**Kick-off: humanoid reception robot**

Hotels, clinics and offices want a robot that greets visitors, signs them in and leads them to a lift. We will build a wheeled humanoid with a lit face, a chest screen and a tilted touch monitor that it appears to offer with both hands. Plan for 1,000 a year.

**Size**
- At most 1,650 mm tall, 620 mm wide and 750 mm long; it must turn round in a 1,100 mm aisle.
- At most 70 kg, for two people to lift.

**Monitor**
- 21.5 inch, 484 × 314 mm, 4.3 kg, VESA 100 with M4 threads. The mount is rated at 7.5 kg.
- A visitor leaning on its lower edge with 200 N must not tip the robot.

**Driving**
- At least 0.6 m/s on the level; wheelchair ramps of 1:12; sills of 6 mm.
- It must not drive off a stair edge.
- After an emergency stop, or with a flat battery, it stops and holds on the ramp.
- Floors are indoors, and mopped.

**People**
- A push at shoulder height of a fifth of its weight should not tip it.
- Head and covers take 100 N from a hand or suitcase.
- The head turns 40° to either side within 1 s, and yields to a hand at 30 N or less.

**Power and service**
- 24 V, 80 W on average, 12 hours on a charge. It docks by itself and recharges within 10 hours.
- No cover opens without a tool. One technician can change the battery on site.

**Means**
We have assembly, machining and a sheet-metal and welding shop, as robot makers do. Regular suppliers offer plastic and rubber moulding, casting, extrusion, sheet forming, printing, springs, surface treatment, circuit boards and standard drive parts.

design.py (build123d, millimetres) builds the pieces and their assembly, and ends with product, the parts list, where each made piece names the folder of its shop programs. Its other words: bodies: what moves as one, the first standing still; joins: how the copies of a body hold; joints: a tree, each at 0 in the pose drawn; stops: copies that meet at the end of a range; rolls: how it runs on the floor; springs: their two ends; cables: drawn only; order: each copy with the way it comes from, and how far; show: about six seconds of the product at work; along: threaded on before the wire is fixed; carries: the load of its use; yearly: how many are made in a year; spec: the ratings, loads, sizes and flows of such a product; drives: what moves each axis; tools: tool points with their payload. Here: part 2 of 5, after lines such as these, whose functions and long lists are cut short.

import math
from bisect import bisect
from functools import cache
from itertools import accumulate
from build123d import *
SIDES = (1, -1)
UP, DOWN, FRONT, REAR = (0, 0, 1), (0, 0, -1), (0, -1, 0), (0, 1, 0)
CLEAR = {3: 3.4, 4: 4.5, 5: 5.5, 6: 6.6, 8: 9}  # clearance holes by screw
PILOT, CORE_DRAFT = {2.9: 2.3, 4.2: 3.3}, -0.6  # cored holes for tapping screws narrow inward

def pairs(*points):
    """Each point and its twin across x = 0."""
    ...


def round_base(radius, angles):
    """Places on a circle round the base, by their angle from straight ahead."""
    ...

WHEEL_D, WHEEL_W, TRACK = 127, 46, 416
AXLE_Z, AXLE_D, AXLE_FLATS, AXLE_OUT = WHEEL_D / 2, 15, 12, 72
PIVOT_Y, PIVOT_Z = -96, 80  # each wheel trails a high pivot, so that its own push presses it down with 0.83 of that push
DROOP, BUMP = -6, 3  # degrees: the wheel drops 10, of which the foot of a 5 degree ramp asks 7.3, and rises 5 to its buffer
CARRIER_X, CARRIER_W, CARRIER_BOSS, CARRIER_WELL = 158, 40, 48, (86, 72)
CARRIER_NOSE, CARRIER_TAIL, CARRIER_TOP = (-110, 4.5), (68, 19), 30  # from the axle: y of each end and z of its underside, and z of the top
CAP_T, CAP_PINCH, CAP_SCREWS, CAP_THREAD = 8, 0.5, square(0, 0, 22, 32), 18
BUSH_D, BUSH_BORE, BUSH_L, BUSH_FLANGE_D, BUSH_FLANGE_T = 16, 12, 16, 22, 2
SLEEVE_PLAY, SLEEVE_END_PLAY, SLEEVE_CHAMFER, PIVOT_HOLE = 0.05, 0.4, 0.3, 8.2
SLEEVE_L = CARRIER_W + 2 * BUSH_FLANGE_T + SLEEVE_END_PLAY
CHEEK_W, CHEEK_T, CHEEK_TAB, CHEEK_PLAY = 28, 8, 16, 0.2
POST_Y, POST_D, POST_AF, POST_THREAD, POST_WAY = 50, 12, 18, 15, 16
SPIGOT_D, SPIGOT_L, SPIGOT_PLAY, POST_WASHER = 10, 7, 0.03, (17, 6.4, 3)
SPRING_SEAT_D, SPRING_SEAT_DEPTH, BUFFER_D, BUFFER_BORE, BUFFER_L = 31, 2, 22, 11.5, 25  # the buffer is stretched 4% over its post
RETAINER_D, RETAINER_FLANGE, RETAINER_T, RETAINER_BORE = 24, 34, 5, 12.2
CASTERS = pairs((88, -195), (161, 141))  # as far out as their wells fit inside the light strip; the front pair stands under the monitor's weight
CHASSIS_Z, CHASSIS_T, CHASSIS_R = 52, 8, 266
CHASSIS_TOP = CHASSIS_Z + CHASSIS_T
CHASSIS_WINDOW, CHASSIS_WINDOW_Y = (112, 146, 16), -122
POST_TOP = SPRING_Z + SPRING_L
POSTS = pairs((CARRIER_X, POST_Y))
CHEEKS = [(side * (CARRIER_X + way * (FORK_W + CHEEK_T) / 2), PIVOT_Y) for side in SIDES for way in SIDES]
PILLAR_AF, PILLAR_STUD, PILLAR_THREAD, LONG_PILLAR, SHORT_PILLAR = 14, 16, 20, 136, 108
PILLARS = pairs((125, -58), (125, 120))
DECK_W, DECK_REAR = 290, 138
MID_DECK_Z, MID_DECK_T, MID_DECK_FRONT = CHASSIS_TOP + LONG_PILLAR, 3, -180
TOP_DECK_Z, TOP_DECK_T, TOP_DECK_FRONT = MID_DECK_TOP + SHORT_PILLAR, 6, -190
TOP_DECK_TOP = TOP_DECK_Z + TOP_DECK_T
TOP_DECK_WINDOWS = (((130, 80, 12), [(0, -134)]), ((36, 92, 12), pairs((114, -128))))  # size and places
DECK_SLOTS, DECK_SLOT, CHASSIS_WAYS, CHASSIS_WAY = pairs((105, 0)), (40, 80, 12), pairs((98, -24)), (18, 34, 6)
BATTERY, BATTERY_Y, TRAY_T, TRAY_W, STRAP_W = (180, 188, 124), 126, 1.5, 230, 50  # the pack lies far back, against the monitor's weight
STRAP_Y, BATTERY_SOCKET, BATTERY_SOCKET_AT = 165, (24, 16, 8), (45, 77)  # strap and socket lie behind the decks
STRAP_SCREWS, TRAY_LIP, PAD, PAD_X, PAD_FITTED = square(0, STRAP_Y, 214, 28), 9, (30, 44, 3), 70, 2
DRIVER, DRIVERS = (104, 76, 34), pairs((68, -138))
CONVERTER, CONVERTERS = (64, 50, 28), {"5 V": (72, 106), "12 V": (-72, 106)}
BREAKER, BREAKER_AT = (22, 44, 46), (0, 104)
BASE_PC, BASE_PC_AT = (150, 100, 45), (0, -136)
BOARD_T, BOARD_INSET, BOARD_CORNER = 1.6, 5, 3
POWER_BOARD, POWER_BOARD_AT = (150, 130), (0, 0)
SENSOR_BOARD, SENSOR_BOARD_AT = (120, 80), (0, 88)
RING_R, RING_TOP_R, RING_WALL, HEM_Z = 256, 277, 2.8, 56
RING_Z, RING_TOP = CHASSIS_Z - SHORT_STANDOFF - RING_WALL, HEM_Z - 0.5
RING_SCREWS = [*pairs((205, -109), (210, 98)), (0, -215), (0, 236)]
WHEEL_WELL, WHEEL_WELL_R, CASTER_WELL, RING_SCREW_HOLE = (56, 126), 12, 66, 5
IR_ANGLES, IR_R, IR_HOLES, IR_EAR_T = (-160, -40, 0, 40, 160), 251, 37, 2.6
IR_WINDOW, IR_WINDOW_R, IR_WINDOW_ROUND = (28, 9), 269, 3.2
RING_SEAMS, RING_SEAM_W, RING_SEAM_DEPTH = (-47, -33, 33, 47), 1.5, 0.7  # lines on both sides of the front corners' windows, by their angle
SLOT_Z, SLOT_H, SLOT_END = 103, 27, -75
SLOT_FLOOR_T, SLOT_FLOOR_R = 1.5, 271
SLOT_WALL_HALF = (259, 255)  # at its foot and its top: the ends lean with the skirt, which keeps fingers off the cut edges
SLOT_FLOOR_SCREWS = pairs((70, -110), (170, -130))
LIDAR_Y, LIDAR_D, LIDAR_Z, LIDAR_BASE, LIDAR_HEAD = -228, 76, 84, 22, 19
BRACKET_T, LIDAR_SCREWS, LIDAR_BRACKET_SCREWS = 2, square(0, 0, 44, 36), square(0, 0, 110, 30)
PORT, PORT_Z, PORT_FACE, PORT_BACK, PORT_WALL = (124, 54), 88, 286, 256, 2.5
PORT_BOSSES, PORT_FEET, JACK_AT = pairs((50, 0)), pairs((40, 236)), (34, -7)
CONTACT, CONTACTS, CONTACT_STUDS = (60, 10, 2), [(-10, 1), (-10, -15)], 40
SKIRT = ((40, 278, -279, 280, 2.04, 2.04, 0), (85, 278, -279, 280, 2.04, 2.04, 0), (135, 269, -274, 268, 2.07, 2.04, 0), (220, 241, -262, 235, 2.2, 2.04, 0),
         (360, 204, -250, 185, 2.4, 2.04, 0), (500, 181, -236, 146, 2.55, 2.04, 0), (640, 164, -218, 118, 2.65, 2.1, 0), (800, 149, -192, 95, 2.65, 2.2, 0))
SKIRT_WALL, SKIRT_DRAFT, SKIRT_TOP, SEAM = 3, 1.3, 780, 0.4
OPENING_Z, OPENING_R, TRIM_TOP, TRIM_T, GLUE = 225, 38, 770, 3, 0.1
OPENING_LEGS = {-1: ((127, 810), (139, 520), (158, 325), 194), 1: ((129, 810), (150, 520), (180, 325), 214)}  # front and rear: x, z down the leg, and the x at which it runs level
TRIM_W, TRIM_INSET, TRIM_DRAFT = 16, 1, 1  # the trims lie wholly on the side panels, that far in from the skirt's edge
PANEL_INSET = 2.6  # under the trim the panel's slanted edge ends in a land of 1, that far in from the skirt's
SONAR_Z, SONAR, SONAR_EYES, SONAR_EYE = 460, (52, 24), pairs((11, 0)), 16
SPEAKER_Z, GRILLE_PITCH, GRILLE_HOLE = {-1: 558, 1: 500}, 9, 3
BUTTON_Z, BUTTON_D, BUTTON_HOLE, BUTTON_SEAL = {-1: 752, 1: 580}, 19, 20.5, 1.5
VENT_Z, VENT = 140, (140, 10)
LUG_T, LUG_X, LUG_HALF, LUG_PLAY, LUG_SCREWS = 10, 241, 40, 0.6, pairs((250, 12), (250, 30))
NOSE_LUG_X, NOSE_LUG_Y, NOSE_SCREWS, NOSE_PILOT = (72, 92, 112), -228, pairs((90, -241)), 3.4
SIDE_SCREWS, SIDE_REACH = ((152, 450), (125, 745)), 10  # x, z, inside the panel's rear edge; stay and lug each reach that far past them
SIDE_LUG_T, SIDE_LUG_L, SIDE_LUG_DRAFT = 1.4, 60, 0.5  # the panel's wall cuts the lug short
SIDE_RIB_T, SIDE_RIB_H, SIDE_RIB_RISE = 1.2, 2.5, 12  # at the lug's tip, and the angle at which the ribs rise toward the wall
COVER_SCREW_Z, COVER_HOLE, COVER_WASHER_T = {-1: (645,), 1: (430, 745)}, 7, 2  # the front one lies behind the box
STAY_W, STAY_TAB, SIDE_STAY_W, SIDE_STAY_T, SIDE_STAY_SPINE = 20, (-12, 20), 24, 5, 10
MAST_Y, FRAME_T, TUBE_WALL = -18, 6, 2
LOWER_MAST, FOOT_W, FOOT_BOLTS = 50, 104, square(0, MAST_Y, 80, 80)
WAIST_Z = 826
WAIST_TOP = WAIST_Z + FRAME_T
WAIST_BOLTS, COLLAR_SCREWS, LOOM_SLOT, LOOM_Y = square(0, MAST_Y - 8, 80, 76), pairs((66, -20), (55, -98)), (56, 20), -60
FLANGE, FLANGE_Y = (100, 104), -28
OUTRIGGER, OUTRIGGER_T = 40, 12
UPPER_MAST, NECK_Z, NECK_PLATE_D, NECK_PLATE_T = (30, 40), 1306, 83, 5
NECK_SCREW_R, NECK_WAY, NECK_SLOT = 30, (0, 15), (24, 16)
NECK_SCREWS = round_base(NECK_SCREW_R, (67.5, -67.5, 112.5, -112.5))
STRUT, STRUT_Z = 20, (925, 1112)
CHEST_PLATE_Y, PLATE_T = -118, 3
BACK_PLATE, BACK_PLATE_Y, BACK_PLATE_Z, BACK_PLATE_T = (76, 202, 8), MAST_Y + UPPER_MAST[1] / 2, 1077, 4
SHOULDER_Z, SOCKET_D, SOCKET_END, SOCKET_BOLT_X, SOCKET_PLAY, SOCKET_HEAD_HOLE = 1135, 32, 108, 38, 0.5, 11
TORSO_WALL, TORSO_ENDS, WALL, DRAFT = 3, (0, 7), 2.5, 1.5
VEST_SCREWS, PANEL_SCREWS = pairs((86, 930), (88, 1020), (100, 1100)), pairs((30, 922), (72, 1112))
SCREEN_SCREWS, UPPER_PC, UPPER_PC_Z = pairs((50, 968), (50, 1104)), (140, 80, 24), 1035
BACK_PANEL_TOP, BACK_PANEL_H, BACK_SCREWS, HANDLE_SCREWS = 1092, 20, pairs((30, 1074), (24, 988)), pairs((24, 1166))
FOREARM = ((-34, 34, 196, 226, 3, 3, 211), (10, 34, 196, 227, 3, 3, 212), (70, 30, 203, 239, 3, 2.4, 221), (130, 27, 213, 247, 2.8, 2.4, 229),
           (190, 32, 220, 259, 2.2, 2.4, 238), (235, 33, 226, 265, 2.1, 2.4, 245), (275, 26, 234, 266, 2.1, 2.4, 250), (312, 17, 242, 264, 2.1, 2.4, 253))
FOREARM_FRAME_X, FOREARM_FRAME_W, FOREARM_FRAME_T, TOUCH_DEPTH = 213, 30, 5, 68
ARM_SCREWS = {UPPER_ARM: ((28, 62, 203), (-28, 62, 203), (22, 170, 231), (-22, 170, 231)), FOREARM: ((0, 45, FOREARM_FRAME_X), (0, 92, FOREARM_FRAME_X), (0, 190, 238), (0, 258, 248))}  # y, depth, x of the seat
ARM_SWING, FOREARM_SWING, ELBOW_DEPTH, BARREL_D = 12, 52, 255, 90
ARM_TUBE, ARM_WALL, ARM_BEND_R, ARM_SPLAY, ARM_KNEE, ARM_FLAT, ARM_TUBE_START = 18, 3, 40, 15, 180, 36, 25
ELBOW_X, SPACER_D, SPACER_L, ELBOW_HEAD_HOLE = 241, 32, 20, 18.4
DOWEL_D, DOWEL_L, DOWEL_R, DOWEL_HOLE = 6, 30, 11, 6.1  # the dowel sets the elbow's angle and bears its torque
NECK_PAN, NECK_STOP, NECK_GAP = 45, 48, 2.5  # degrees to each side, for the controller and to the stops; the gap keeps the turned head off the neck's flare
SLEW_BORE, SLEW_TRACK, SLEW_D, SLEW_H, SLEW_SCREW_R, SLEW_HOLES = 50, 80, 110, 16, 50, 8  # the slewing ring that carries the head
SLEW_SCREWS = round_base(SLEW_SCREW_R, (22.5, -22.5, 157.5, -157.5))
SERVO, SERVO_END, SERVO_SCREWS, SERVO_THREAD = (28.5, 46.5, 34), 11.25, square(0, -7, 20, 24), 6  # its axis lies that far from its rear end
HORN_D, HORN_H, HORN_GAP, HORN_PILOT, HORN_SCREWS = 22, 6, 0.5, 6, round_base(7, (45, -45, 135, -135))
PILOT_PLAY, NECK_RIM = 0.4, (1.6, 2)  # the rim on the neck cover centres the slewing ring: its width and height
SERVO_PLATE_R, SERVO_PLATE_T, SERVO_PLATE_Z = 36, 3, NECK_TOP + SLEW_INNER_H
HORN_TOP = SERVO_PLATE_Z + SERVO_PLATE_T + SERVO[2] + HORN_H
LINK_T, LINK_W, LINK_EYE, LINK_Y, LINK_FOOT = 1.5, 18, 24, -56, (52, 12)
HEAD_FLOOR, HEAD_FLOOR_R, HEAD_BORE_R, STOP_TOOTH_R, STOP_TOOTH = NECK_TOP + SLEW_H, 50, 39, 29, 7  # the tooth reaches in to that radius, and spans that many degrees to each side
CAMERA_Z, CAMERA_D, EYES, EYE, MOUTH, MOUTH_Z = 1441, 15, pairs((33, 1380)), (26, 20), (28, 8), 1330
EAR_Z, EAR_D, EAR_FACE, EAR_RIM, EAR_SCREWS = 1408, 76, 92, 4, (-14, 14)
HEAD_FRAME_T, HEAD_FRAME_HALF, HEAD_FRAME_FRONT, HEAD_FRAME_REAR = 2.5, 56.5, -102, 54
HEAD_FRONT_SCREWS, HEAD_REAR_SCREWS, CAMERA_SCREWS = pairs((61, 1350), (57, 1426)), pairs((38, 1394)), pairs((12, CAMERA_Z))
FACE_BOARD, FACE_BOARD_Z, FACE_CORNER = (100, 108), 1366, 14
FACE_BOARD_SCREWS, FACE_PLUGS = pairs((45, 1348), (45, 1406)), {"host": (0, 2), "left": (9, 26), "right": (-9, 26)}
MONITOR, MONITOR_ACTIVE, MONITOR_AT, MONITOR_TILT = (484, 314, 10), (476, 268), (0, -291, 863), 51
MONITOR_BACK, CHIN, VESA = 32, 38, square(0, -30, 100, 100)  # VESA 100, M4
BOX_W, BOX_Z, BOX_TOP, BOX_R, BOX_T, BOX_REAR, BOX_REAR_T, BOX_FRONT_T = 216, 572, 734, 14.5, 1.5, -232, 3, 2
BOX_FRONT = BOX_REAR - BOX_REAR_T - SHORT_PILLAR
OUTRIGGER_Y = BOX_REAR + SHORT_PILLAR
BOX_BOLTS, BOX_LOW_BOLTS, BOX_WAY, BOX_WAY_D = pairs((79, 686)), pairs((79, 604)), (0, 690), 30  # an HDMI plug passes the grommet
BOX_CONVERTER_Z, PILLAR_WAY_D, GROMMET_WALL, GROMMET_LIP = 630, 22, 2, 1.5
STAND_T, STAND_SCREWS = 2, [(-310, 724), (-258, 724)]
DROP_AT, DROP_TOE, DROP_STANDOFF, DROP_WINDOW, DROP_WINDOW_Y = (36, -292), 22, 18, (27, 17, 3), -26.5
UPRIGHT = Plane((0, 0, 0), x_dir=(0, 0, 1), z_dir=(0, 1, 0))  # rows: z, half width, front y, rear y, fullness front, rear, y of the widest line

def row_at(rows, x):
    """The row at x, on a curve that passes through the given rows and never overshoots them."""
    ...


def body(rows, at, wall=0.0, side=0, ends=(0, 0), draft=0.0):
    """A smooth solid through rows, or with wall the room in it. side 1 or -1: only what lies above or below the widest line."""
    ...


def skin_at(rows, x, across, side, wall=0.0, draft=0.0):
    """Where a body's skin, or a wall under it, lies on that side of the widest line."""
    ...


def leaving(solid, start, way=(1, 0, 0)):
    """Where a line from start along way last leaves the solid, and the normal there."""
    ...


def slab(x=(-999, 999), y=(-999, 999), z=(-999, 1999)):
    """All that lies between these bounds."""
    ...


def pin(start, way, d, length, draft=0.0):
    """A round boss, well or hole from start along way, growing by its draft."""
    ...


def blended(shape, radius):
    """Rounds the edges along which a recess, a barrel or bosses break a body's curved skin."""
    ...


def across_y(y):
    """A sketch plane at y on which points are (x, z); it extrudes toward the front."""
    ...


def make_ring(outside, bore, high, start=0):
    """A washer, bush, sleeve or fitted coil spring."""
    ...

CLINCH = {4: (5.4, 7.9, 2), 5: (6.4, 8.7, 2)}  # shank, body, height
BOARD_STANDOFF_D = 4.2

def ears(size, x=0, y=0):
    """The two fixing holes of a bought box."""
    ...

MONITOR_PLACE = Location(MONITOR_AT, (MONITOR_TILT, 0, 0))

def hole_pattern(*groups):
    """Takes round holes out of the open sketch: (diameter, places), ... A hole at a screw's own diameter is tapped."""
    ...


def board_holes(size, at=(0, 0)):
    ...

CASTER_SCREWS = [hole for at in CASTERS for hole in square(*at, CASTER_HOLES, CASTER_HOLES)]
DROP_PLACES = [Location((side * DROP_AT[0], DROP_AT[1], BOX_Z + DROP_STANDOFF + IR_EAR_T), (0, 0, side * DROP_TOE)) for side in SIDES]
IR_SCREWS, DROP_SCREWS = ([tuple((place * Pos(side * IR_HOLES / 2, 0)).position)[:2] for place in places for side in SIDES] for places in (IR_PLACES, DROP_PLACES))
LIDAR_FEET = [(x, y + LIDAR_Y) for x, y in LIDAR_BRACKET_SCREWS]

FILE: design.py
def make_chassis_plate():
    with BuildPart() as plate:
        with BuildSketch() as outline:
            Circle(CHASSIS_R)
            with Locations(*pairs((TRACK / 2 + 1, 0))):
                Rectangle(WHEEL_W + 12, WHEEL_D + 13, mode=Mode.SUBTRACT)
            with Locations(*pairs((CARRIER_X, 0))):
                Rectangle(*CARRIER_WELL, mode=Mode.SUBTRACT)
            fillet([v for v in outline.vertices() if abs(v.Y) > 1], 5)
            with Locations(*CHASSIS_WAYS):
                RectangleRounded(*CHASSIS_WAY, mode=Mode.SUBTRACT)
            with Locations((0, CHASSIS_WINDOW_Y)):
                RectangleRounded(*CHASSIS_WINDOW, mode=Mode.SUBTRACT)
            with Locations(*CHEEKS):
                Rectangle(CHEEK_T + CHEEK_PLAY, CHEEK_TAB + CHEEK_PLAY, mode=Mode.SUBTRACT)
            hole_pattern((CLEAR[8], PILLARS), (SPIGOT_D, POSTS), (CLEAR[4], NOSE_SCREWS), (3, IR_SCREWS),
                         (4, CASTER_SCREWS + RING_SCREWS + LUG_SCREWS + STRAP_SCREWS + SLOT_FLOOR_SCREWS + LIDAR_FEET + PORT_FEET))
        extrude(amount=CHASSIS_T)
    return plate.part


def make_pivot_cheek():
    """Its tab stands in a slot of the chassis. The two of a pair are welded on a gauge that holds their gap to 0.1, then drilled in line; their inner faces stay free of powder."""
    rise = PIVOT_Z - CHASSIS_TOP
    with BuildPart() as cheek:
        with BuildSketch():
            with Locations((0, rise)):
                Circle(CHEEK_W / 2)
            Rectangle(CHEEK_W, rise, align=(Align.CENTER, Align.MIN))
            Rectangle(CHEEK_TAB, CHASSIS_T - 1, align=(Align.CENTER, Align.MAX))
            hole_pattern((PIVOT_HOLE, [(0, rise)]))
        extrude(amount=CHEEK_T)
    return cheek.part


def make_pivot_sleeve():
    """The screw clamps it between the cheeks, and the carrier's bushes run on it."""
    with BuildPart() as sleeve:
        add(make_ring(BUSH_BORE - SLEEVE_PLAY, PIVOT_HOLE, SLEEVE_L))
        chamfer(sleeve.edges().filter_by(GeomType.CIRCLE).sort_by(SortBy.RADIUS)[-2:], SLEEVE_CHAMFER)
    return sleeve.part


def make_wheel_carrier():
    """A trailing arm. The axle runs along x through the origin; the cap draws its upper flat onto the floor of the groove. The spring stands on the tail."""
    seat, low, boss = AXLE_FLATS / 2, CAP_PINCH - AXLE_FLATS / 2, CARRIER_BOSS / 2
    (nose, nose_z), (tail, tail_z) = CARRIER_NOSE, CARRIER_TAIL
    with BuildPart() as carrier:
        with BuildSketch(Plane.YZ):
            Polygon((nose, CARRIER_TOP), (nose, nose_z), (-boss, nose_z), (-boss, low), (boss, low), (boss, tail_z), (tail, tail_z), (tail, CARRIER_TOP), align=None)
            with Locations((0, low)):
                Rectangle(AXLE_D + 0.2, seat - low, align=(Align.CENTER, Align.MIN), mode=Mode.SUBTRACT)
        extrude(amount=CARRIER_W / 2, both=True)
        with Locations(*[Plane((side * CARRIER_W / 2, PIVOT_Y, PIVOT_Z - AXLE_Z), z_dir=(side, 0, 0)) for side in SIDES]):
            CounterSinkHole(BUSH_D / 2, BUSH_D / 2 + 0.5, counter_sink_angle=90)
        with Locations((0, POST_Y, CARRIER_TOP)):
            CounterBoreHole(POST_WAY / 2, SPRING_SEAT_D / 2, SPRING_SEAT_DEPTH)
        add([pin((*at, low), (0, 0, 1), 6, CAP_THREAD) for at in CAP_SCREWS] + [pin((*at, low), (0, 0, 1), 5, CAP_THREAD + 3) for at in CAP_SCREWS], mode=Mode.SUBTRACT)
    return carrier.part


def make_axle_cap():
    with BuildPart() as cap:
        with BuildSketch():
            RectangleRounded(CARRIER_W, CARRIER_BOSS, 3)
            hole_pattern((CLEAR[6], CAP_SCREWS))
        extrude(amount=CAP_T)
    return cap.part


def swung(z, y, angle):
    """How high a level face of the carrier, z above the axle, passes y when the carrier has swung by that angle."""
    return PIVOT_Z + (AXLE_Z + z - PIVOT_Z) / math.cos(math.radians(angle)) + (y - PIVOT_Y) * math.tan(math.radians(angle))


POST_L, POST_COLLAR_H = POST_TOP - CHASSIS_TOP, swung(CARRIER_TAIL[1], POST_Y + POST_AF / 2, DROOP) - CHASSIS_TOP
BUFFER_Z = swung(CARRIER_TOP - SPRING_SEAT_DEPTH, POST_Y + BUFFER_D / 2, BUMP)
RETAINER_NOSE = POST_TOP - BUFFER_Z - BUFFER_L


def make_post():
    """Its spigot locates it in a reamed hole; its hexagon collar takes a spanner and ends the carrier's travel downward."""
    with BuildPart() as post:
        add([pin((0, 0, 0), (0, 0, -1), SPIGOT_D - SPIGOT_PLAY, SPIGOT_L), pin((0, 0, 0), (0, 0, 1), POST_D, POST_L)])
        chamfer(post.edges().sort_by(Axis.Z)[-1], 0.8)
        chamfer(post.edges().sort_by(Axis.Z)[0], 0.5)
        with BuildSketch():
            RegularPolygon(POST_AF / 2, 6, major_radius=False)
        extrude(amount=POST_COLLAR_H)
        for z, way in ((-SPIGOT_L, 1), (POST_L, -1)):
            add([pin((0, 0, z), (0, 0, way), 6, POST_THREAD), pin((0, 0, z), (0, 0, way), 5, POST_THREAD + 3)], mode=Mode.SUBTRACT)
    return post.part


def make_retainer():
    """Its flange holds the spring down; its nose guides the spring and backs the buffer, which ends the carrier's travel upward."""
    nose = RETAINER_NOSE
    with BuildPart() as retainer:
        with BuildSketch(Plane.XZ):
            Polygon((CLEAR[6] / 2, 0), (RETAINER_BORE / 2, 0), (RETAINER_BORE / 2, -nose), (RETAINER_D / 2 - 0.5, -nose), (RETAINER_D / 2, 0.5 - nose), (RETAINER_D / 2, 0),
                    (RETAINER_FLANGE / 2, 0), (RETAINER_FLANGE / 2, RETAINER_T), (CLEAR[6] / 2, RETAINER_T), align=None)
        revolve()
    return retainer.part


PILLAR_NECK, PILLAR_RELIEF = 6.2, 2.5


def make_pillar(length):
    """Hexagon bar, M8 female below and male above."""
    tip = length + PILLAR_STUD
    with BuildPart() as pillar:
        with BuildSketch():
            RegularPolygon(PILLAR_AF / 2, 6, major_radius=False)
        extrude(amount=length)
        with BuildSketch(Plane.XZ):
            Polygon((0, length), (PILLAR_NECK / 2, length), (PILLAR_NECK / 2, length + PILLAR_RELIEF), (4, length + PILLAR_RELIEF), (4, tip - 1), (3, tip), (0, tip), align=None)
        revolve()
        add([pin((0, 0, 0), (0, 0, 1), 8, PILLAR_THREAD), pin((0, 0, 0), (0, 0, 1), 6.8, PILLAR_THREAD + 4)], mode=Mode.SUBTRACT)
    return pillar.part


def make_long_pillar():
    return make_pillar(LONG_PILLAR)


def make_short_pillar():
    return make_pillar(SHORT_PILLAR)


def deck_outline(front):
    with BuildSketch() as deck:
        with Locations((0, (front + DECK_REAR) / 2)):
            RectangleRounded(DECK_W, DECK_REAR - front, 18)
        with Locations(*DECK_SLOTS):
            RectangleRounded(*DECK_SLOT, mode=Mode.SUBTRACT)
        hole_pattern((CLEAR[8], PILLARS))
    return deck.sketch


BREAKER_SCREWS = [(BREAKER_AT[0] + x, BREAKER_AT[1]) for x, _ in ears(BREAKER)]
MID_DECK_SCREWS = [hole for at in DRIVERS for hole in ears(DRIVER, *at)] + [hole for at in CONVERTERS.values() for hole in ears(CONVERTER, *at)] + BREAKER_SCREWS


def make_middle_deck():
    with BuildPart() as deck:
        with BuildSketch():
            add(deck_outline(MID_DECK_FRONT))
            hole_pattern((3, MID_DECK_SCREWS), (BOARD_STANDOFF_D, board_holes(POWER_BOARD, POWER_BOARD_AT)))
        extrude(amount=MID_DECK_T)
    return deck.part


def make_top_deck():
    with BuildPart() as deck:
        with BuildSketch():
            add(deck_outline(TOP_DECK_FRONT))
            for size, places in TOP_DECK_WINDOWS:
                with Locations(*places):
                    RectangleRounded(*size, mode=Mode.SUBTRACT)
            hole_pattern((3, ears(BASE_PC, *BASE_PC_AT)), (BOARD_STANDOFF_D, board_holes(SENSOR_BOARD, SENSOR_BOARD_AT)), (6, FOOT_BOLTS))
        extrude(amount=TOP_DECK_T)
    return deck.part


def folded(plane, points, thick, radius, width):
    """A strip whose middle runs through points, with that inner radius at each bend."""
    points = [Vector(*at) for at in points]
    lefts = [Vector(0, 0, 1).cross(b - a).normalized() for a, b in zip(points, points[1:])]
    mitres = [(a + b) * (thick / 2 / (1 + a.dot(b))) for a, b in zip(lefts[:1] + lefts, lefts + lefts[-1:])]
    turns = [math.copysign(thick / 2, a.cross(b).Z) for a, b in zip(lefts, lefts[1:])]
    with BuildPart() as strip:
        with BuildSketch(plane):
            with BuildLine():
                for side in SIDES:
                    FilletPolyline(*[at + mitre * side for at, mitre in zip(points, mitres)], radius=[radius + thick / 2 - side * turn for turn in turns])
                for end in (0, -1):
                    Line(points[end] + mitres[end], points[end] - mitres[end])
            make_face()
        extrude(amount=width / 2, both=True)
    return strip.part


def make_battery_tray():
    lip, t = BATTERY[1] / 2 + 2.5, TRAY_T
    with BuildPart() as tray:
        add(folded(Plane.YZ, [(-lip, TRAY_LIP), (-lip, t / 2), (lip, t / 2), (lip, TRAY_LIP)], t, t, TRAY_W))
        add([pin((x, y - BATTERY_Y, 0), (0, 0, 1), CLEAR[4], t) for x, y in STRAP_SCREWS], mode=Mode.SUBTRACT)
    return tray.part


def make_battery_strap():
    leg, top, t = BATTERY[0] / 2 + 1.25, BATTERY[2] + PAD_FITTED + TRAY_T / 2, TRAY_T
    with BuildPart() as strap:
        add(folded(Plane.XZ, [(-TRAY_W / 2, t / 2), (-leg, t / 2), (-leg, top), (leg, top), (leg, t / 2), (TRAY_W / 2, t / 2)], t, t, STRAP_W))
        add([pin((x, y - STRAP_Y, 0), (0, 0, 1), CLEAR[4], t) for x, y in STRAP_SCREWS], mode=Mode.SUBTRACT)
    return strap.part


def make_lidar_bracket():
    t, top = BRACKET_T, LIDAR_Z - CHASSIS_TOP - BRACKET_T / 2
    with BuildPart() as bracket:
        add(folded(Plane.XZ, [(-63, t / 2), (-42, t / 2), (-42, top), (42, top), (42, t / 2), (63, t / 2)], t, t, 48))
        add([pin((*at, 0), (0, 0, 1), CLEAR[4], t) for at in LIDAR_BRACKET_SCREWS] + [pin((*at, top - t), (0, 0, 1), CLEAR[3], 2 * t) for at in LIDAR_SCREWS], mode=Mode.SUBTRACT)
    return bracket.part


def make_port_bracket():
    t = BRACKET_T
    with BuildPart() as bracket:
        add(folded(Plane.YZ, [(226, t / 2), (PORT_BACK - t / 2, t / 2), (PORT_BACK - t / 2, PORT[1] + 5)], t, t, 114))
        add([pin((*at, 0), (0, 0, 1), CLEAR[4], t) for at in PORT_FEET], mode=Mode.SUBTRACT)
        with BuildSketch(across_y(PORT_BACK)):
            with Locations((0, PORT_Z - CHASSIS_TOP + 2)):
                RectangleRounded(84, PORT[1] - 14, 4)
            with Locations(*[(x, PORT_Z - CHASSIS_TOP) for x, _ in PORT_BOSSES]):
                Circle(CLEAR[4] / 2)
        extrude(amount=t, mode=Mode.SUBTRACT)
    return bracket.part


def make_charge_contact():
    with BuildPart() as contact:
        with BuildSketch():
            RectangleRounded(*CONTACT[:2], 2)
            hole_pattern((3, pairs((CONTACT_STUDS / 2, 0))))
        extrude(amount=CONTACT[2])
    return contact.part


def make_slot_floor():
    """Floor and back wall of the lidar slot."""
    t, front, top = SLOT_FLOOR_T, -SLOT_FLOOR_R, SLOT_H + 4
    foot, crest = SLOT_WALL_HALF
    with BuildPart() as floor:
        add(folded(Plane.YZ, [(front - 5, t / 2), (SLOT_END + t, t / 2), (SLOT_END + t, top)], t, t, 2 * foot))
        with BuildSketch(Plane.XZ):
            Polygon((foot, 4 * t), (foot, top), (crest, top), align=None)
            mirror(about=Plane.YZ)
        extrude(amount=SLOT_FLOOR_R, mode=Mode.SUBTRACT)
        with BuildSketch(Plane.XY.offset(-1)):
            Circle(SLOT_FLOOR_R)
            with Locations((0, LIDAR_Y)):
                Circle(LIDAR_D / 2 + 1, mode=Mode.SUBTRACT)
            hole_pattern((CLEAR[4], SLOT_FLOOR_SCREWS))
        extrude(amount=SLOT_H + 10, mode=Mode.INTERSECT)
    return floor.part


# ---------------------------------------------------------------- welded frames
def make_tube(width, depth, length):
    with BuildPart() as tube:
        with BuildSketch():
            RectangleRounded(width, depth, 2 * TUBE_WALL)
            RectangleRounded(width - 2 * TUBE_WALL, depth - 2 * TUBE_WALL, TUBE_WALL, mode=Mode.SUBTRACT)
        extrude(amount=length)
    return tube.part


LOWER_MAST_L, UPPER_MAST_L = WAIST_Z - TOP_DECK_TOP - FRAME_T, NECK_Z - WAIST_TOP - FRAME_T
OUTRIGGER_L, STRUT_L = MAST_Y - LOWER_MAST / 2 - OUTRIGGER_Y - OUTRIGGER_T, MAST_Y - UPPER_MAST[1] / 2 - CHEST_PLATE_Y - PLATE_T
OUTRIGGER_Z = (BOX_BOLTS[0][1] + BOX_LOW_BOLTS[0][1]) / 2
VENT_HOLE = 9  # lets the air out of a tube that is welded shut


def make_lower_mast():
    return make_tube(LOWER_MAST, LOWER_MAST, LOWER_MAST_L)


def make_upper_mast():
    return make_tube(*UPPER_MAST, UPPER_MAST_L)


def make_outrigger():
    return make_tube(OUTRIGGER, OUTRIGGER, OUTRIGGER_L)


def make_chest_strut():
    return make_tube(STRUT, STRUT, STRUT_L)


def make_mast_foot():
    with BuildPart() as foot:
        with BuildSketch():
            with Locations((0, MAST_Y)):
                RectangleRounded(FOOT_W, FOOT_W, 10)
            hole_pattern((CLEAR[6], FOOT_BOLTS), (30, [(0, MAST_Y)]))
        extrude(amount=FRAME_T)
    return foot.part


def make_waist_plate():
    with BuildPart() as plate:
        with BuildSketch():
            with Locations((0, -40)):
                RectangleRounded(152, 140, 20)
            with Locations((0, LOOM_Y)):
                SlotOverall(*LOOM_SLOT, mode=Mode.SUBTRACT)
            hole_pattern((6, WAIST_BOLTS), (4, COLLAR_SCREWS), (20, [(0, MAST_Y)]))
        extrude(amount=FRAME_T)
    return plate.part


def make_waist_flange():
    with BuildPart() as flange:
        with BuildSketch():
            with Locations((0, FLANGE_Y)):
                RectangleRounded(*FLANGE, 10)
            with Locations((0, LOOM_Y)):
                SlotOverall(*LOOM_SLOT, mode=Mode.SUBTRACT)
            hole_pattern((CLEAR[6], WAIST_BOLTS), (20, [(0, MAST_Y)]))
        extrude(amount=FRAME_T)
    return flange.part


def make_outrigger_plate():
    with BuildPart() as plate:
        with BuildSketch() as cross:
            with Locations(*BOX_BOLTS, *BOX_LOW_BOLTS):
                Circle(14)
            make_hull()
            with Locations((0, OUTRIGGER_Z + 60), (0, OUTRIGGER_Z - 60)):
                RectangleRounded(116, 64, 20, mode=Mode.SUBTRACT)
            hole_pattern((8, BOX_BOLTS + BOX_LOW_BOLTS), (24, [(0, OUTRIGGER_Z)]))
        extrude(amount=OUTRIGGER_T)
    return plate.part


def stay(low, high, mast_face, width):
    """A strip that runs in from a lower tab, up the mast and out to an upper tab. A tab is its tip and its root, as (y, z)."""
    web = mast_face + PLATE_T / 2
    return folded(Plane.YZ, [*low, (web, low[1][1]), (web, high[1][1]), *high[::-1]], PLATE_T, PLATE_T, width)


def make_side_stay():
    """A flat frame on edge, welded up the mast's side. A side panel's lugs are screwed to its two arms from behind."""
    (_, low), (_, high) = SIDE_SCREWS
    with BuildPart() as side_stay:
        with BuildSketch() as outline:
            with Locations((LOWER_MAST / 2, (low + high) / 2)):
                Rectangle(SIDE_STAY_SPINE, high - low, align=(Align.MIN, Align.CENTER))
            for x, z in SIDE_SCREWS:
                with Locations((LOWER_MAST / 2, z)):
                    Rectangle(x + SIDE_REACH - LOWER_MAST / 2, SIDE_STAY_W, align=(Align.MIN, Align.CENTER))
            fillet([v for v in outline.vertices() if v.X > LOWER_MAST / 2 + 1], 5)
            hole_pattern((4, SIDE_SCREWS))
        extrude(amount=SIDE_STAY_T)
    return side_stay.part


def in_tab(z, side, depth):
    """A place that deep in a tab of the front or rear stay, whose edges lie on the skirt's inside."""
    return on_skirt(z, side, side * (skirt_y(STAY_W / 2, z, side, SKIRT_WALL) - skirt_y(0, z, side, SKIRT_WALL)) - SKIRT_WALL - GLUE / 2 - depth)


def tab_line(z, side, way):
    return [tuple((in_tab(z, side, PLATE_T / 2) * Pos(0, way * along)).position)[1:] for along in STAY_TAB]


def clinch_holes(side):
    return [in_tab(z, side, PLATE_T + 1) * pin((0, 0, 0), (0, 0, 1), CLINCH[4][0], PLATE_T + 2) for z in COVER_SCREW_Z[side]]


def make_rear_stay():
    """The skirt's rear half is screwed to its tabs."""
    with BuildPart() as rear_stay:
        add(stay(*[tab_line(z, 1, way) for z, way in zip(COVER_SCREW_Z[1], SIDES)], MAST_Y + LOWER_MAST / 2, STAY_W))
        add(clinch_holes(1), mode=Mode.SUBTRACT)
    return rear_stay.part


def make_front_stay():
    """It reaches from the outrigger's plate to the skirt's front half, which is screwed to its tab."""
    tip, root = tab_line(*COVER_SCREW_Z[-1], -1, 1)
    with BuildPart() as front_stay:
        add(folded(Plane.YZ, [tip, root, (OUTRIGGER_Y, root[1])], PLATE_T, PLATE_T, STAY_W))
        add(clinch_holes(-1), mode=Mode.SUBTRACT)
    return front_stay.part


UPPER_PC_SCREWS, SCREEN_WAY, SCREEN_WAY_D = ears(UPPER_PC, 0, UPPER_PC_Z), (0, 957), 22

def make_chest_plate():
    with BuildPart() as plate:
        with BuildSketch() as outline:
            Polygon((-94, 910), (94, 910), (96, 1040), (112, 1105), (96, 1124), (-96, 1124), (-112, 1105), (-96, 1040), align=None)
            fillet(outline.vertices(), 8)
            with Locations((0, UPPER_PC_Z)):
                RectangleRounded(100, 70, 10, mode=Mode.SUBTRACT)
            hole_pattern((CLEAR[4], VEST_SCREWS + PANEL_SCREWS), (CLEAR[3], SCREEN_SCREWS), (3, UPPER_PC_SCREWS), (SCREEN_WAY_D, [SCREEN_WAY]), (VENT_HOLE, [(0, z) for z in STRUT_Z]))
        extrude(amount=PLATE_T)
    return plate.part


def bolt_way(y):
    """Where the shoulder bolts' lines cross y."""
    return pairs((SOCKET_BOLT_X, SHOULDER_Z - (y - MAST_Y) * math.tan(math.radians(ARM_SWING))))


def make_back_plate():
    """It is narrow, so that a driver passes it to the screen's screws."""
    with BuildPart() as plate:
        with BuildSketch():
            with Locations((0, BACK_PLATE_Z)):
                RectangleRounded(*BACK_PLATE)
            hole_pattern((4, BACK_SCREWS + HANDLE_SCREWS), (20, bolt_way(BACK_PLATE_Y)))
        extrude(amount=BACK_PLATE_T)
    return plate.part


def make_neck_plate():
    with BuildPart() as plate:
        with BuildSketch():
            Circle(NECK_PLATE_D / 2)
            with Locations(NECK_WAY):
                SlotOverall(*NECK_SLOT, mode=Mode.SUBTRACT)
            hole_pattern((4, NECK_SCREWS), (VENT_HOLE, [(0, MAST_Y)]))
        extrude(amount=NECK_PLATE_T)
    return plate.part


SOCKET_L, SOCKET_BORE, SOCKET_BOLT = SOCKET_END - UPPER_MAST[0] / 2, ARM_TUBE + SOCKET_PLAY, SOCKET_BOLT_X - UPPER_MAST[0] / 2


def make_shoulder_socket():
    """The arm's tube slides in; a cross bolt clocks it, and its head presses it against the tapped wall."""
    with BuildPart() as socket:
        add(make_ring(SOCKET_D, SOCKET_BORE, SOCKET_L))
        chamfer(socket.edges().group_by(Axis.Z)[-1], 1)
        add([pin((0, 0, SOCKET_BOLT), (0, 1, 0), SOCKET_HEAD_HOLE, SOCKET_D), pin((0, 0, SOCKET_BOLT), (0, -1, 0), 6, SOCKET_D)], mode=Mode.SUBTRACT)
    return socket.part


# ---------------------------------------------------------------- arm and head frames
ARM_CORNER_X = ELBOW_X - ARM_KNEE * math.tan(math.radians(ARM_SPLAY))
ARM_FLAT_W = math.pi * (ARM_TUBE - ARM_WALL) / 2 + ARM_WALL


def make_arm_tube():
    """From the shoulder socket out and down to the elbow, where it is pressed flat."""
    flat_top = ELBOW_DEPTH - ARM_FLAT / 2
    round_end = flat_top - 1.2 * ARM_TUBE
    with BuildPart() as tube:
        with BuildLine(Plane.XZ):
            FilletPolyline((ARM_TUBE_START, 0), (ARM_CORNER_X, 0), (ELBOW_X, -ARM_KNEE), (ELBOW_X, -round_end), radius=ARM_BEND_R)
        with BuildSketch(Plane.YZ.offset(ARM_TUBE_START)):
            Circle(ARM_TUBE / 2)
            Circle(ARM_TUBE / 2 - ARM_WALL, mode=Mode.SUBTRACT)
        sweep()
        for less, mode in ((0, Mode.ADD), (ARM_WALL, Mode.SUBTRACT)):
            with BuildSketch(Plane((ELBOW_X, 0, -round_end), x_dir=(0, 1, 0))):
                Circle(ARM_TUBE / 2 - less)
            with BuildSketch(Plane((ELBOW_X, 0, -flat_top), x_dir=(0, 1, 0))):
                SlotOverall(ARM_FLAT_W - 2 * less, max(2 * (ARM_WALL - less), 0.1))
            loft(ruled=True, mode=mode)
        with BuildSketch(Plane((ELBOW_X, 0, -flat_top), x_dir=(0, 1, 0))):
            SlotOverall(ARM_FLAT_W, 2 * ARM_WALL)
        extrude(amount=-ARM_FLAT)
        add([pin((ELBOW_X - 5, 0, -ELBOW_DEPTH - below), (1, 0, 0), d, 10) for below, d in ((0, 8.4), (DOWEL_R, DOWEL_HOLE))] + [pin((SOCKET_BOLT_X, -20, 0), (0, 1, 0), 6.2, 40)], mode=Mode.SUBTRACT)
    return tube.part


def make_elbow_spacer():
    with BuildPart() as spacer:
        add(make_ring(SPACER_D, 8.4, SPACER_L))
        chamfer(spacer.edges().filter_by(GeomType.CIRCLE).sort_by(SortBy.RADIUS)[-2:], 0.5)
        add(pin((DOWEL_R, 0, 0), (0, 0, 1), DOWEL_D, SPACER_L), mode=Mode.SUBTRACT)
    return spacer.part


def make_forearm_frame():
    depths, bent = [depth for _, depth, _ in ARM_SCREWS[FOREARM][:2]], math.radians(FOREARM_SWING - ARM_SWING)
    with BuildPart() as frame:
        with BuildSketch():
            with Locations((0, -depths[1] / 2)):
                SlotCenterToCenter(depths[1], FOREARM_FRAME_W, rotation=90)
            hole_pattern((8.4, [(0, 0)]), (DOWEL_HOLE, [(DOWEL_R * math.sin(bent), -DOWEL_R * math.cos(bent))]), (CLEAR[3], [(0, -d) for d in depths]))
        extrude(amount=FOREARM_FRAME_T)
    return frame.part


def rear_sector(half_angle, start):
    """What lies within that angle of straight behind, from y = start on."""
    with BuildSketch() as sector:
        Polygon(*[(side * y * math.tan(math.radians(half_angle)), y) for side, y in ((1, start), (1, SLEW_D), (-1, SLEW_D), (-1, start))], align=None)
    return sector.sketch


def make_servo_plate():
    """It stands still on the slewing ring. The leads rise through its open rear, whose flanks stop the head frame's tooth."""
    with BuildPart() as plate:
        with BuildSketch():
            Circle(SERVO_PLATE_R)
            add(rear_sector(NECK_STOP + STOP_TOOTH, SERVO_END), mode=Mode.SUBTRACT)
            hole_pattern((CLEAR[4], NECK_SCREWS), (CLEAR[3], SERVO_SCREWS))
        extrude(amount=SERVO_PLATE_T)
    return plate.part


def make_neck_link():
    """From the servo's horn to the head frame. It is stiff about the axis and gives across it, so the slewing ring takes the head's weight and any push."""
    t, foot_y, low, high = LINK_T, SLEW_SCREWS[0][1], HEAD_FLOOR + HEAD_FRAME_T, HORN_TOP
    with BuildPart() as link:
        add(folded(Plane.YZ, [(0, high + t / 2), (LINK_Y, high + t / 2), (LINK_Y, low + t / 2), (foot_y, low + t / 2)], t, t, LINK_W))
        with BuildSketch(Plane.XY.offset(high)):
            Circle(LINK_EYE / 2)
        with BuildSketch(Plane.XY.offset(low)):
            with Locations((0, foot_y)):
                RectangleRounded(*LINK_FOOT, 3)
        extrude(amount=t)
        add([pin((*at, z), UP, d, t) for d, z, places in ((HORN_PILOT + PILOT_PLAY, high, [(0, 0)]), (CLEAR[3], high, HORN_SCREWS), (CLEAR[4], low, SLEW_SCREWS[:2])) for at in places], mode=Mode.SUBTRACT)
    return link.part


def head_bore():
    """The head frame's opening round the servo plate; a tooth stands in it at the rear."""
    with BuildSketch() as bore:
        Circle(HEAD_BORE_R)
        add(rear_sector(STOP_TOOTH, STOP_TOOTH_R), mode=Mode.SUBTRACT)
    return bore.sketch


def make_head_frame():
    """A tray on the slewing ring: the front wall carries the face and both halves of the head, the wings the ears."""
    t, base = HEAD_FRAME_T, HEAD_FLOOR + HEAD_FRAME_T / 2
    front, half = HEAD_FRAME_FRONT + t / 2, HEAD_FRAME_HALF - t / 2
    with BuildPart() as frame:
        add(folded(Plane.YZ, [(front, CAMERA_Z + 12), (front, base), (HEAD_FRAME_REAR, base)], t, t, 60))
        add(folded(Plane.XZ, [(-half, EAR_Z + 10), (-half, base), (half, base), (half, EAR_Z + 10)], t, t, 48))
        add(pin((0, 0, HEAD_FLOOR), UP, 2 * HEAD_FLOOR_R, t))
        extrude(Plane.XY.offset(HEAD_FLOOR) * head_bore(), t, dir=UP, mode=Mode.SUBTRACT)
        with BuildSketch(across_y(front + t / 2)):
            with Locations((0, 1388)):
                RectangleRounded(136, 92, 6)
        extrude(amount=t)
        with BuildSketch(across_y(front + t / 2)):
            with Locations((0, 1385)):
                RectangleRounded(60, 50, 8)
            for d, places in ((CLEAR[4], HEAD_FRONT_SCREWS), (CLINCH[4][0], HEAD_REAR_SCREWS), (BOARD_STANDOFF_D, FACE_BOARD_SCREWS), (CLEAR[3], CAMERA_SCREWS)):
                with Locations(*places):
                    Circle(d / 2)
        extrude(amount=t, mode=Mode.SUBTRACT)
        add([pin((-HEAD_FRAME_HALF, y, EAR_Z), (1, 0, 0), CLINCH[4][0], 2 * HEAD_FRAME_HALF) for y in EAR_SCREWS]
            + [pin((*at, HEAD_FLOOR), UP, CLEAR[4], t) for at in SLEW_SCREWS], mode=Mode.SUBTRACT)
    return frame.part


# ---------------------------------------------------------------- monitor stand and box
def box_outline(less=0.0):
    with BuildSketch() as outline:
        with Locations((0, BOX_Z + less)):
            Rectangle(BOX_W - 2 * less, BOX_TOP - BOX_Z - less, align=(Align.CENTER, Align.MIN))
        fillet(outline.vertices().group_by(Axis.Y)[0], BOX_R - less)
    return outline.sketch


def make_box_wrap():
    side, floor, middle = (BOX_W - BOX_T) / 2, BOX_Z + BOX_T / 2, (BOX_FRONT + BOX_REAR) / 2
    with BuildPart() as wrap:
        add(folded(across_y(middle), [(-side, BOX_TOP), (-side, floor), (side, floor), (side, BOX_TOP)], BOX_T, BOX_R - BOX_T, BOX_REAR - BOX_FRONT))
        add([pin((-BOX_W, *at), (1, 0, 0), CLINCH[5][0], 2 * BOX_W) for at in STAND_SCREWS], mode=Mode.SUBTRACT)
        with BuildSketch(Plane.XY.offset(BOX_Z)):  # for the drop sensors
            with Locations(*[Location(tuple(place.position)[:2], place.orientation.Z) * Pos(0, DROP_WINDOW_Y) for place in DROP_PLACES]):
                RectangleRounded(*DROP_WINDOW)
            with Locations(*DROP_SCREWS):
                Circle(BOARD_STANDOFF_D / 2)
        extrude(amount=BOX_T, mode=Mode.SUBTRACT)
    return wrap.part


def make_box_back():
    with BuildPart() as back:
        with BuildSketch():
            add(box_outline(BOX_T + 0.1))
            hole_pattern((CLEAR[8], BOX_BOLTS + BOX_LOW_BOLTS), (BOX_WAY_D, [BOX_WAY]), (3, ears(CONVERTER, 0, BOX_CONVERTER_Z)))
        extrude(amount=BOX_REAR_T)
    return back.part


def make_box_front():
    with BuildPart() as front:
        with BuildSketch():
            add(box_outline())
            hole_pattern((CLEAR[8], BOX_BOLTS))
            with Locations((83, BOX_Z + 14)), GridLocations(11, 0, 3, 1):
                SlotOverall(16, 3, rotation=55, mode=Mode.SUBTRACT)
        extrude(amount=BOX_FRONT_T)
    return front.part


def make_monitor_stand():
    """A channel: the web carries the monitor, the cheeks are screwed to the box's sides, and two tabs hang over its front."""
    t, slope = STAND_T, math.tan(math.radians(MONITOR_TILT))
    web = Plane(MONITOR_PLACE * Pos(0, 0, -MONITOR_BACK - t / 2))
    tab_y, cheek = BOX_FRONT - BOX_FRONT_T - t / 2, BOX_W / 2 + 0.2 + t / 2
    knee, top = (tab_y, web.origin.Z + (tab_y - web.origin.Y) * slope), tuple(web.from_local_coords((0, 40, 0)))[1:]
    with BuildPart() as stand:
        add(folded(Plane(web.from_local_coords((0, -39, 0)), x_dir=(1, 0, 0), z_dir=-web.y_dir), [(-cheek, -130), (-cheek, 0), (cheek, 0), (cheek, -130)], t, t, 158))
        add([slab(z=(0, STAND_SCREWS[0][1] - 9)), slab(y=(BOX_REAR + 6, 0))], mode=Mode.SUBTRACT)
        for x, z in BOX_BOLTS:
            add(folded(Plane.YZ.offset(x), [(tab_y, z - 16), knee, top], t, t, 32))
        add([pin(web.from_local_coords((*at, -t)), web.z_dir, CLEAR[4], 2 * t) for at in VESA] + [pin((-BOX_W, *at), (1, 0, 0), CLEAR[5], 2 * BOX_W) for at in STAND_SCREWS]
            + [pin((x, tab_y - t, z), (0, 1, 0), CLEAR[8], 2 * t) for x, z in BOX_BOLTS], mode=Mode.SUBTRACT)
    return stand.part


# ---------------------------------------------------------------- circuit boards
def make_board(size, holes, corner=BOARD_CORNER):
    with BuildPart() as board:
        with BuildSketch():
            RectangleRounded(*size, corner)
            hole_pattern((3.2, holes))
        extrude(amount=BOARD_T)
    return board.part


def make_power_board():
    return make_board(POWER_BOARD, board_holes(POWER_BOARD))


def make_sensor_board():
    return make_board(SENSOR_BOARD, board_holes(SENSOR_BOARD))


FACE_BOARD_HOLES = [(x, z - FACE_BOARD_Z) for x, z in FACE_BOARD_SCREWS]


def make_face_board():
    return make_board(FACE_BOARD, FACE_BOARD_HOLES, FACE_CORNER)


# ---------------------------------------------------------------- base ring and skirt
def ring_cone(wall=0.0, top=RING_TOP):
    """The base ring's dish as a solid, or the room in it."""
    slope = (RING_TOP_R - RING_R) / (RING_TOP - RING_Z)
    r = RING_R + wall * (slope - math.hypot(1, slope))
    return Solid.make_cone(r, r + slope * (top - RING_Z - wall), top - RING_Z - wall, Plane.XY.offset(RING_Z + wall))


def ring_openings():
    with BuildSketch() as openings:
        with Locations(*pairs((TRACK / 2, 0))):
            RectangleRounded(*WHEEL_WELL, WHEEL_WELL_R)
        with Locations(*CASTERS):
            Circle(CASTER_WELL / 2)
        with Locations(*[Location(at, a) for at, a in zip(round_base(IR_WINDOW_R, IR_ANGLES), IR_ANGLES)]):
            RectangleRounded(*IR_WINDOW, IR_WINDOW_ROUND)
    return openings.sketch


STRIP_WAY, STRIP_WAY_D = (-16, 236), 8


def make_base_ring():
    with BuildPart() as ring:
        add(ring_cone())
        fillet(ring.edges().sort_by(Axis.Z)[0], RING_WALL)
        add(ring_cone(RING_WALL, RING_TOP + 1), mode=Mode.SUBTRACT)
        extrude(ring_openings(), RING_TOP + 1, mode=Mode.SUBTRACT)
        with BuildSketch():
            with Locations(*[Location(at, a) for at, a in zip(round_base(IR_WINDOW_R, RING_SEAMS), RING_SEAMS)]):
                SlotOverall(16, RING_SEAM_W, rotation=90)
        add(extrude(amount=RING_TOP, mode=Mode.PRIVATE).cut(ring_cone(RING_SEAM_DEPTH, RING_TOP + 1)), mode=Mode.SUBTRACT)
        add([pin((*at, 0), (0, 0, 1), d, RING_Z + 5) for d, places in ((RING_SCREW_HOLE, RING_SCREWS), (STRIP_WAY_D, [STRIP_WAY])) for at in places], mode=Mode.SUBTRACT)
    return ring.part


def skirt_body(wall=0.0, side=0):
    return body(SKIRT, UPRIGHT, wall, side, draft=SKIRT_DRAFT)


def skirt_y(x, z, side, wall=0.0):
    return skin_at(SKIRT, z, x, side, wall, SKIRT_DRAFT)


def skirt_x(y, z):
    _, half, front, rear, n_front, n_rear, _ = row_at(SKIRT, z)
    rise, n = (rear, n_rear) if y > 0 else (front, n_front)
    return (half - math.tan(math.radians(SKIRT_DRAFT)) * abs(y)) * (1 - (y / rise) ** n) ** (1 / n)


def on_skirt(z, side, out=0.0):
    """The place on the skirt's middle line, front or rear, with z pointing outward."""
    slope = (skirt_y(0, z + 5, side) - skirt_y(0, z - 5, side)) / 10
    return Plane((0, skirt_y(0, z, side), z), x_dir=(-side, 0, 0), z_dir=(0, side, -side * slope)).offset(out).location


def opening_outline(side, grow=0.0):
    """The opening at +x for the side panel, seen along y, as it runs over the front or the rear half."""
    top, middle, low, level = OPENING_LEGS[side]
    with BuildSketch() as outline:
        with BuildLine():
            leg = ThreePointArc(top, middle, low)
            corner = TangentArc(low, (level, OPENING_Z), tangent=leg % 1)
            Polyline(corner @ 1, (320, OPENING_Z), (320, top[1]), top)
        make_face()
        fillet(outline.vertices().sort_by_distance((level, OPENING_Z, 0))[0], OPENING_R)
        if grow:
            offset(amount=grow, kind=Kind.INTERSECTION)
    return outline.sketch


def side_zone(grow):
    """All at +x that lies within the opening, grown by that much."""
    with BuildPart() as zone:
        for side in SIDES:
            extrude(Plane.XZ * opening_outline(side, grow), 300, dir=(0, side, 0))
    return zone.part


def grille(z):
    return [(GRILLE_PITCH * ring * math.cos(a), z + GRILLE_PITCH * ring * math.sin(a)) for ring in range(4) for a in (2 * math.pi * k / max(6 * ring, 1) for k in range(max(6 * ring, 1)))]


def skirt_windows(side):
    with BuildSketch() as windows:
        with Locations((0, BUTTON_Z[side])):
            Circle(BUTTON_HOLE / 2)
        with Locations(*[(0, z) for z in COVER_SCREW_Z[side]]):
            Circle(COVER_HOLE / 2)
        if side < 0:
            with Locations((0, SONAR_Z)):
                SlotOverall(SONAR[0] - 3, SONAR[1] - 3)
            with Locations(*BOX_BOLTS, *BOX_LOW_BOLTS):
                Circle(PILLAR_WAY_D / 2)
            with Locations(BOX_WAY):
                Circle(BOX_WAY_D / 2)
        else:
            with Locations((0, VENT_Z)):
                SlotOverall(*VENT)
            with Locations((0, PORT_Z - 10)):
                RectangleRounded(PORT[0] + 2, PORT[1] + 22, 7)
    return windows.sketch


def skirt_half(side):
    with BuildPart() as half:
        add(skirt_body(0, side))
        add(skirt_body(SKIRT_WALL, side), mode=Mode.SUBTRACT)
        add(slab(y=sorted((side * SEAM / 2, side * 400)), z=(HEM_Z, SKIRT_TOP)), mode=Mode.INTERSECT)
        opening = extrude(Plane.XZ * opening_outline(side), 400, both=True, mode=Mode.SUBTRACT)
        mirror(opening, Plane.YZ, mode=Mode.SUBTRACT)
        extrude(Plane.XZ * skirt_windows(side), 400, both=True, mode=Mode.SUBTRACT)
        add([pin((x, 0, z), (0, side, 0), GRILLE_HOLE, 400) for x, z in grille(SPEAKER_Z[side])], mode=Mode.SUBTRACT)
        if side < 0:
            add(slab(y=(-400, SLOT_END), z=(SLOT_Z, SLOT_Z + SLOT_H)), mode=Mode.SUBTRACT)
    return half.part


def make_skirt_front():
    return skirt_half(-1)


def make_skirt_rear():
    return skirt_half(1)


def side_lug_half(along):
    """Half the thickness of a side panel's lug, that far from its tip."""
    return SIDE_LUG_T / 2 + along * math.tan(math.radians(SIDE_LUG_DRAFT))


SIDE_LUG_Y = MAST_Y + SIDE_STAY_T / 2 + side_lug_half(2 * SIDE_REACH)


def side_lug_section(along):
    """A channel, that far from the lug's tip: a flat web, and a rib along each edge of its rear face."""
    web = 2 * side_lug_half(along)
    draft = web - SIDE_LUG_T
    with BuildSketch() as section:
        with Locations((-web / 2, 0)):
            Rectangle(web + SIDE_RIB_H + along * math.tan(math.radians(SIDE_RIB_RISE)), SIDE_STAY_W + draft, align=(Align.MIN, Align.CENTER))
        with Locations((web / 2, 0)):
            Rectangle(SIDE_LUG_L, SIDE_STAY_W - 2 * SIDE_RIB_T - draft, align=(Align.MIN, Align.CENTER), mode=Mode.SUBTRACT)
        fillet(section.vertices().group_by(Axis.X)[0], SIDE_RIB_T)
    return section.sketch


@cache
def side_panel_blank():
    """The left panel as moulded: two ribbed lugs on its inside lie behind the arms of the side stay."""
    with BuildPart() as panel:
        add(skirt_body())
        add(skirt_body(SKIRT_WALL), mode=Mode.SUBTRACT)
        add(side_zone(-SEAM), mode=Mode.INTERSECT)
        add(Solid.make_loft([panel_outline(x) for x in (110, 260)], ruled=True), mode=Mode.INTERSECT)
        add(slab(z=(SKIRT_TOP, 900)), mode=Mode.SUBTRACT)
        for x, z in SIDE_SCREWS:
            for along in (0, SIDE_LUG_L):
                with BuildSketch(Plane.YZ.offset(x - SIDE_REACH + along)):
                    with Locations((SIDE_LUG_Y, z)):
                        add(side_lug_section(along))
            add(loft(ruled=True, mode=Mode.PRIVATE) & skirt_body(SKIRT_WALL / 2))
    return blended(panel.part, SKIRT_WALL / 2)


@cache
def make_side_panel_left():
    """Its two screws go in from behind, with the skirt's rear half off; the holes are wide, to set the panel's gaps."""
    with BuildPart() as panel:
        add(side_panel_blank())
        add([pin((x, SIDE_LUG_Y - 2, z), (0, 1, 0), COVER_HOLE, 4) for x, z in SIDE_SCREWS], mode=Mode.SUBTRACT)
    return panel.part


def make_side_panel_right():
    return mirror(make_side_panel_left(), Plane.YZ)


def opening_edge(side):
    """Points on the skin along the opening's edge, from the top down the leg and level to the seam, each with the way along the skin into the opening."""
    stations = []
    for arc in opening_outline(side).edges().filter_by(GeomType.CIRCLE).sort_by(Axis.Y, reverse=True):
        for at, along in sorted(((arc @ (k / 5), arc % (k / 5)) for k in range(6)), key=lambda pair: -pair[0].Y)[bool(stations):]:
            y, on = (skirt_y(p.X, p.Y, side) for p in (at, at + along * 0.1))
            stations.append((Vector(at.X, y, at.Y), Vector(along.X, (on - y) / 0.1, along.Y)))
    level = [stations[-1][0].Y * share for share in (0.85, 0.6, 0.3, 0)]
    stations += [(Vector(skirt_x(y, OPENING_Z), y, OPENING_Z), Vector(skirt_x(y + 0.1, OPENING_Z) - skirt_x(y, OPENING_Z), 0.1, 0)) for y in level]
    for at, along in stations:
        x = skirt_x(at.Y, at.Z)
        across = Vector(0.1, x - skirt_x(at.Y + 0.1, at.Z), x - skirt_x(at.Y, at.Z + 0.1)).cross(along).normalized()
        yield at, across * math.copysign(1, across.Z - side * across.Y)


def edge_curve(side, inset, way, x):
    """A curve on the skin, that far inside the opening's edge, seen along x, where its draft carries it at that x. With way 1 it moves inward as x grows."""
    stations = list(opening_edge(side))
    run = [0, *accumulate((b - a).length for (a, _), (b, _) in zip(stations, stations[1:]))]
    on_skin = [(at + across * inset, Vector(0, across.Y, across.Z).normalized() * way) for at, across in stations]
    return Edge.make_spline([Vector(x, at.Y, at.Z) + lean * (x - at.X) * math.tan(math.radians(TRIM_DRAFT)) for at, lean in on_skin], parameters=run)


def between(*edges):
    """The outline that two curves and the lines between their ends enclose."""
    return Wire([*(edge.trim(k / 8, (k + 1) / 8) for edge in edges for k in range(8)), *(Edge.make_line(*(edge @ end for edge in edges)) for end in (0, 1))])


def trim_outline(side, x):
    return between(edge_curve(side, TRIM_INSET, 1, x), edge_curve(side, TRIM_INSET + TRIM_W, -1, x))


def panel_outline(x):
    """Its front and rear edge, joined by a straight piece along the bottom."""
    return between(*(edge_curve(side, PANEL_INSET, 1, x).trim(0, 0.98) for side in (-1, 1)))


@cache
def side_trim(side):
    """A shaped strip, glued along the left side panel's front or rear edge. It is clear of the skirt, whose rear half comes off without it."""
    with BuildPart() as trim:
        add(Solid.make_loft([trim_outline(side, x) for x in (110, 260)], ruled=True))
        add(slab(y=sorted((side * SEAM / 2, side * 400)), z=(0, TRIM_TOP)), mode=Mode.INTERSECT)
        add(skirt_body(-GLUE - TRIM_T), mode=Mode.INTERSECT)
        add(skirt_body(-GLUE), mode=Mode.SUBTRACT)
    return trim.part


def make_front_trim_left():
    return side_trim(-1)


def make_front_trim_right():
    return mirror(side_trim(-1), Plane.YZ)


def make_rear_trim_left():
    return side_trim(1)


def make_rear_trim_right():
    return mirror(side_trim(1), Plane.YZ)


def make_skirt_lug():
    """Bonded into the front half."""
    front, rear = ([(leaving(skirt_body(SKIRT_WALL, side), (0, side * y, CHASSIS_TOP + LUG_T))[0].X - (LUG_PLAY if side > 0 else GLUE / 2), side * y) for y in (1, LUG_HALF / 2, LUG_HALF)] for side in (-1, 1))
    with BuildPart() as lug:
        with BuildSketch():
            with BuildLine():
                ThreePointArc(*front)
                ThreePointArc(*rear)
                Line(front[0], rear[0])
                Polyline(rear[2], (LUG_X, LUG_HALF), (LUG_X, -LUG_HALF), front[2])
            make_face()
            hole_pattern((CLEAR[4], [at for at in LUG_SCREWS if at[0] > 0]))
        extrude(amount=LUG_T)
    return lug.part


def make_nose_lug():
    """Bonded into the band under the lidar slot and screwed to the chassis from below, it takes a kick.."""
    edge = [(x, leaving(skirt_body(SKIRT_WALL, -1), (x, 0, CHASSIS_TOP + LUG_T), (0, -1, 0))[0].Y + GLUE / 2) for x in NOSE_LUG_X]
    with BuildPart() as lug:
        with BuildSketch():
            with BuildLine():
                ThreePointArc(*edge)
                Polyline(edge[2], (NOSE_LUG_X[2], NOSE_LUG_Y), (NOSE_LUG_X[0], NOSE_LUG_Y), edge[0])
            make_face()
            hole_pattern((NOSE_PILOT, NOSE_SCREWS[:1]))
        extrude(amount=LUG_T)
    return lug.part


def make_sonar_bezel():
    """Its flange lies on the skirt; two sleeves take the transducers."""
    with BuildPart() as bezel:
        with BuildSketch():
            SlotOverall(*SONAR)
        extrude(amount=1.5, taper=5)
        chamfer(bezel.edges().group_by(Axis.Z)[-1], 0.5)
        with BuildSketch():
            with Locations(*SONAR_EYES):
                Circle(SONAR_EYE / 2 + 1.7)
        extrude(amount=-8, taper=1)
        add([pin((*at, 2), (0, 0, -1), SONAR_EYE, 11, -CORE_DRAFT) for at in SONAR_EYES], mode=Mode.SUBTRACT)
    return bezel.part


GASKET_D, GASKET_BORE, GASKET_T = 72, 60, 6


def make_speaker_gasket():
    return make_ring(GASKET_D, GASKET_BORE, GASKET_T)


PORT_DEPTH = PORT_FACE - PORT_BACK


def port_cup(wall=0.0):
    with BuildPart() as cup:
        with BuildSketch(Plane.XY.offset(-bool(wall))):
            RectangleRounded(PORT[0] - 2 * wall, PORT[1] - 2 * wall, 7 - wall)
        extrude(amount=PORT_DEPTH - wall + bool(wall), taper=DRAFT)
    return cup.part


CONTACT_HOLES = [(x + side * CONTACT_STUDS / 2, y) for x, y in CONTACTS for side in SIDES]
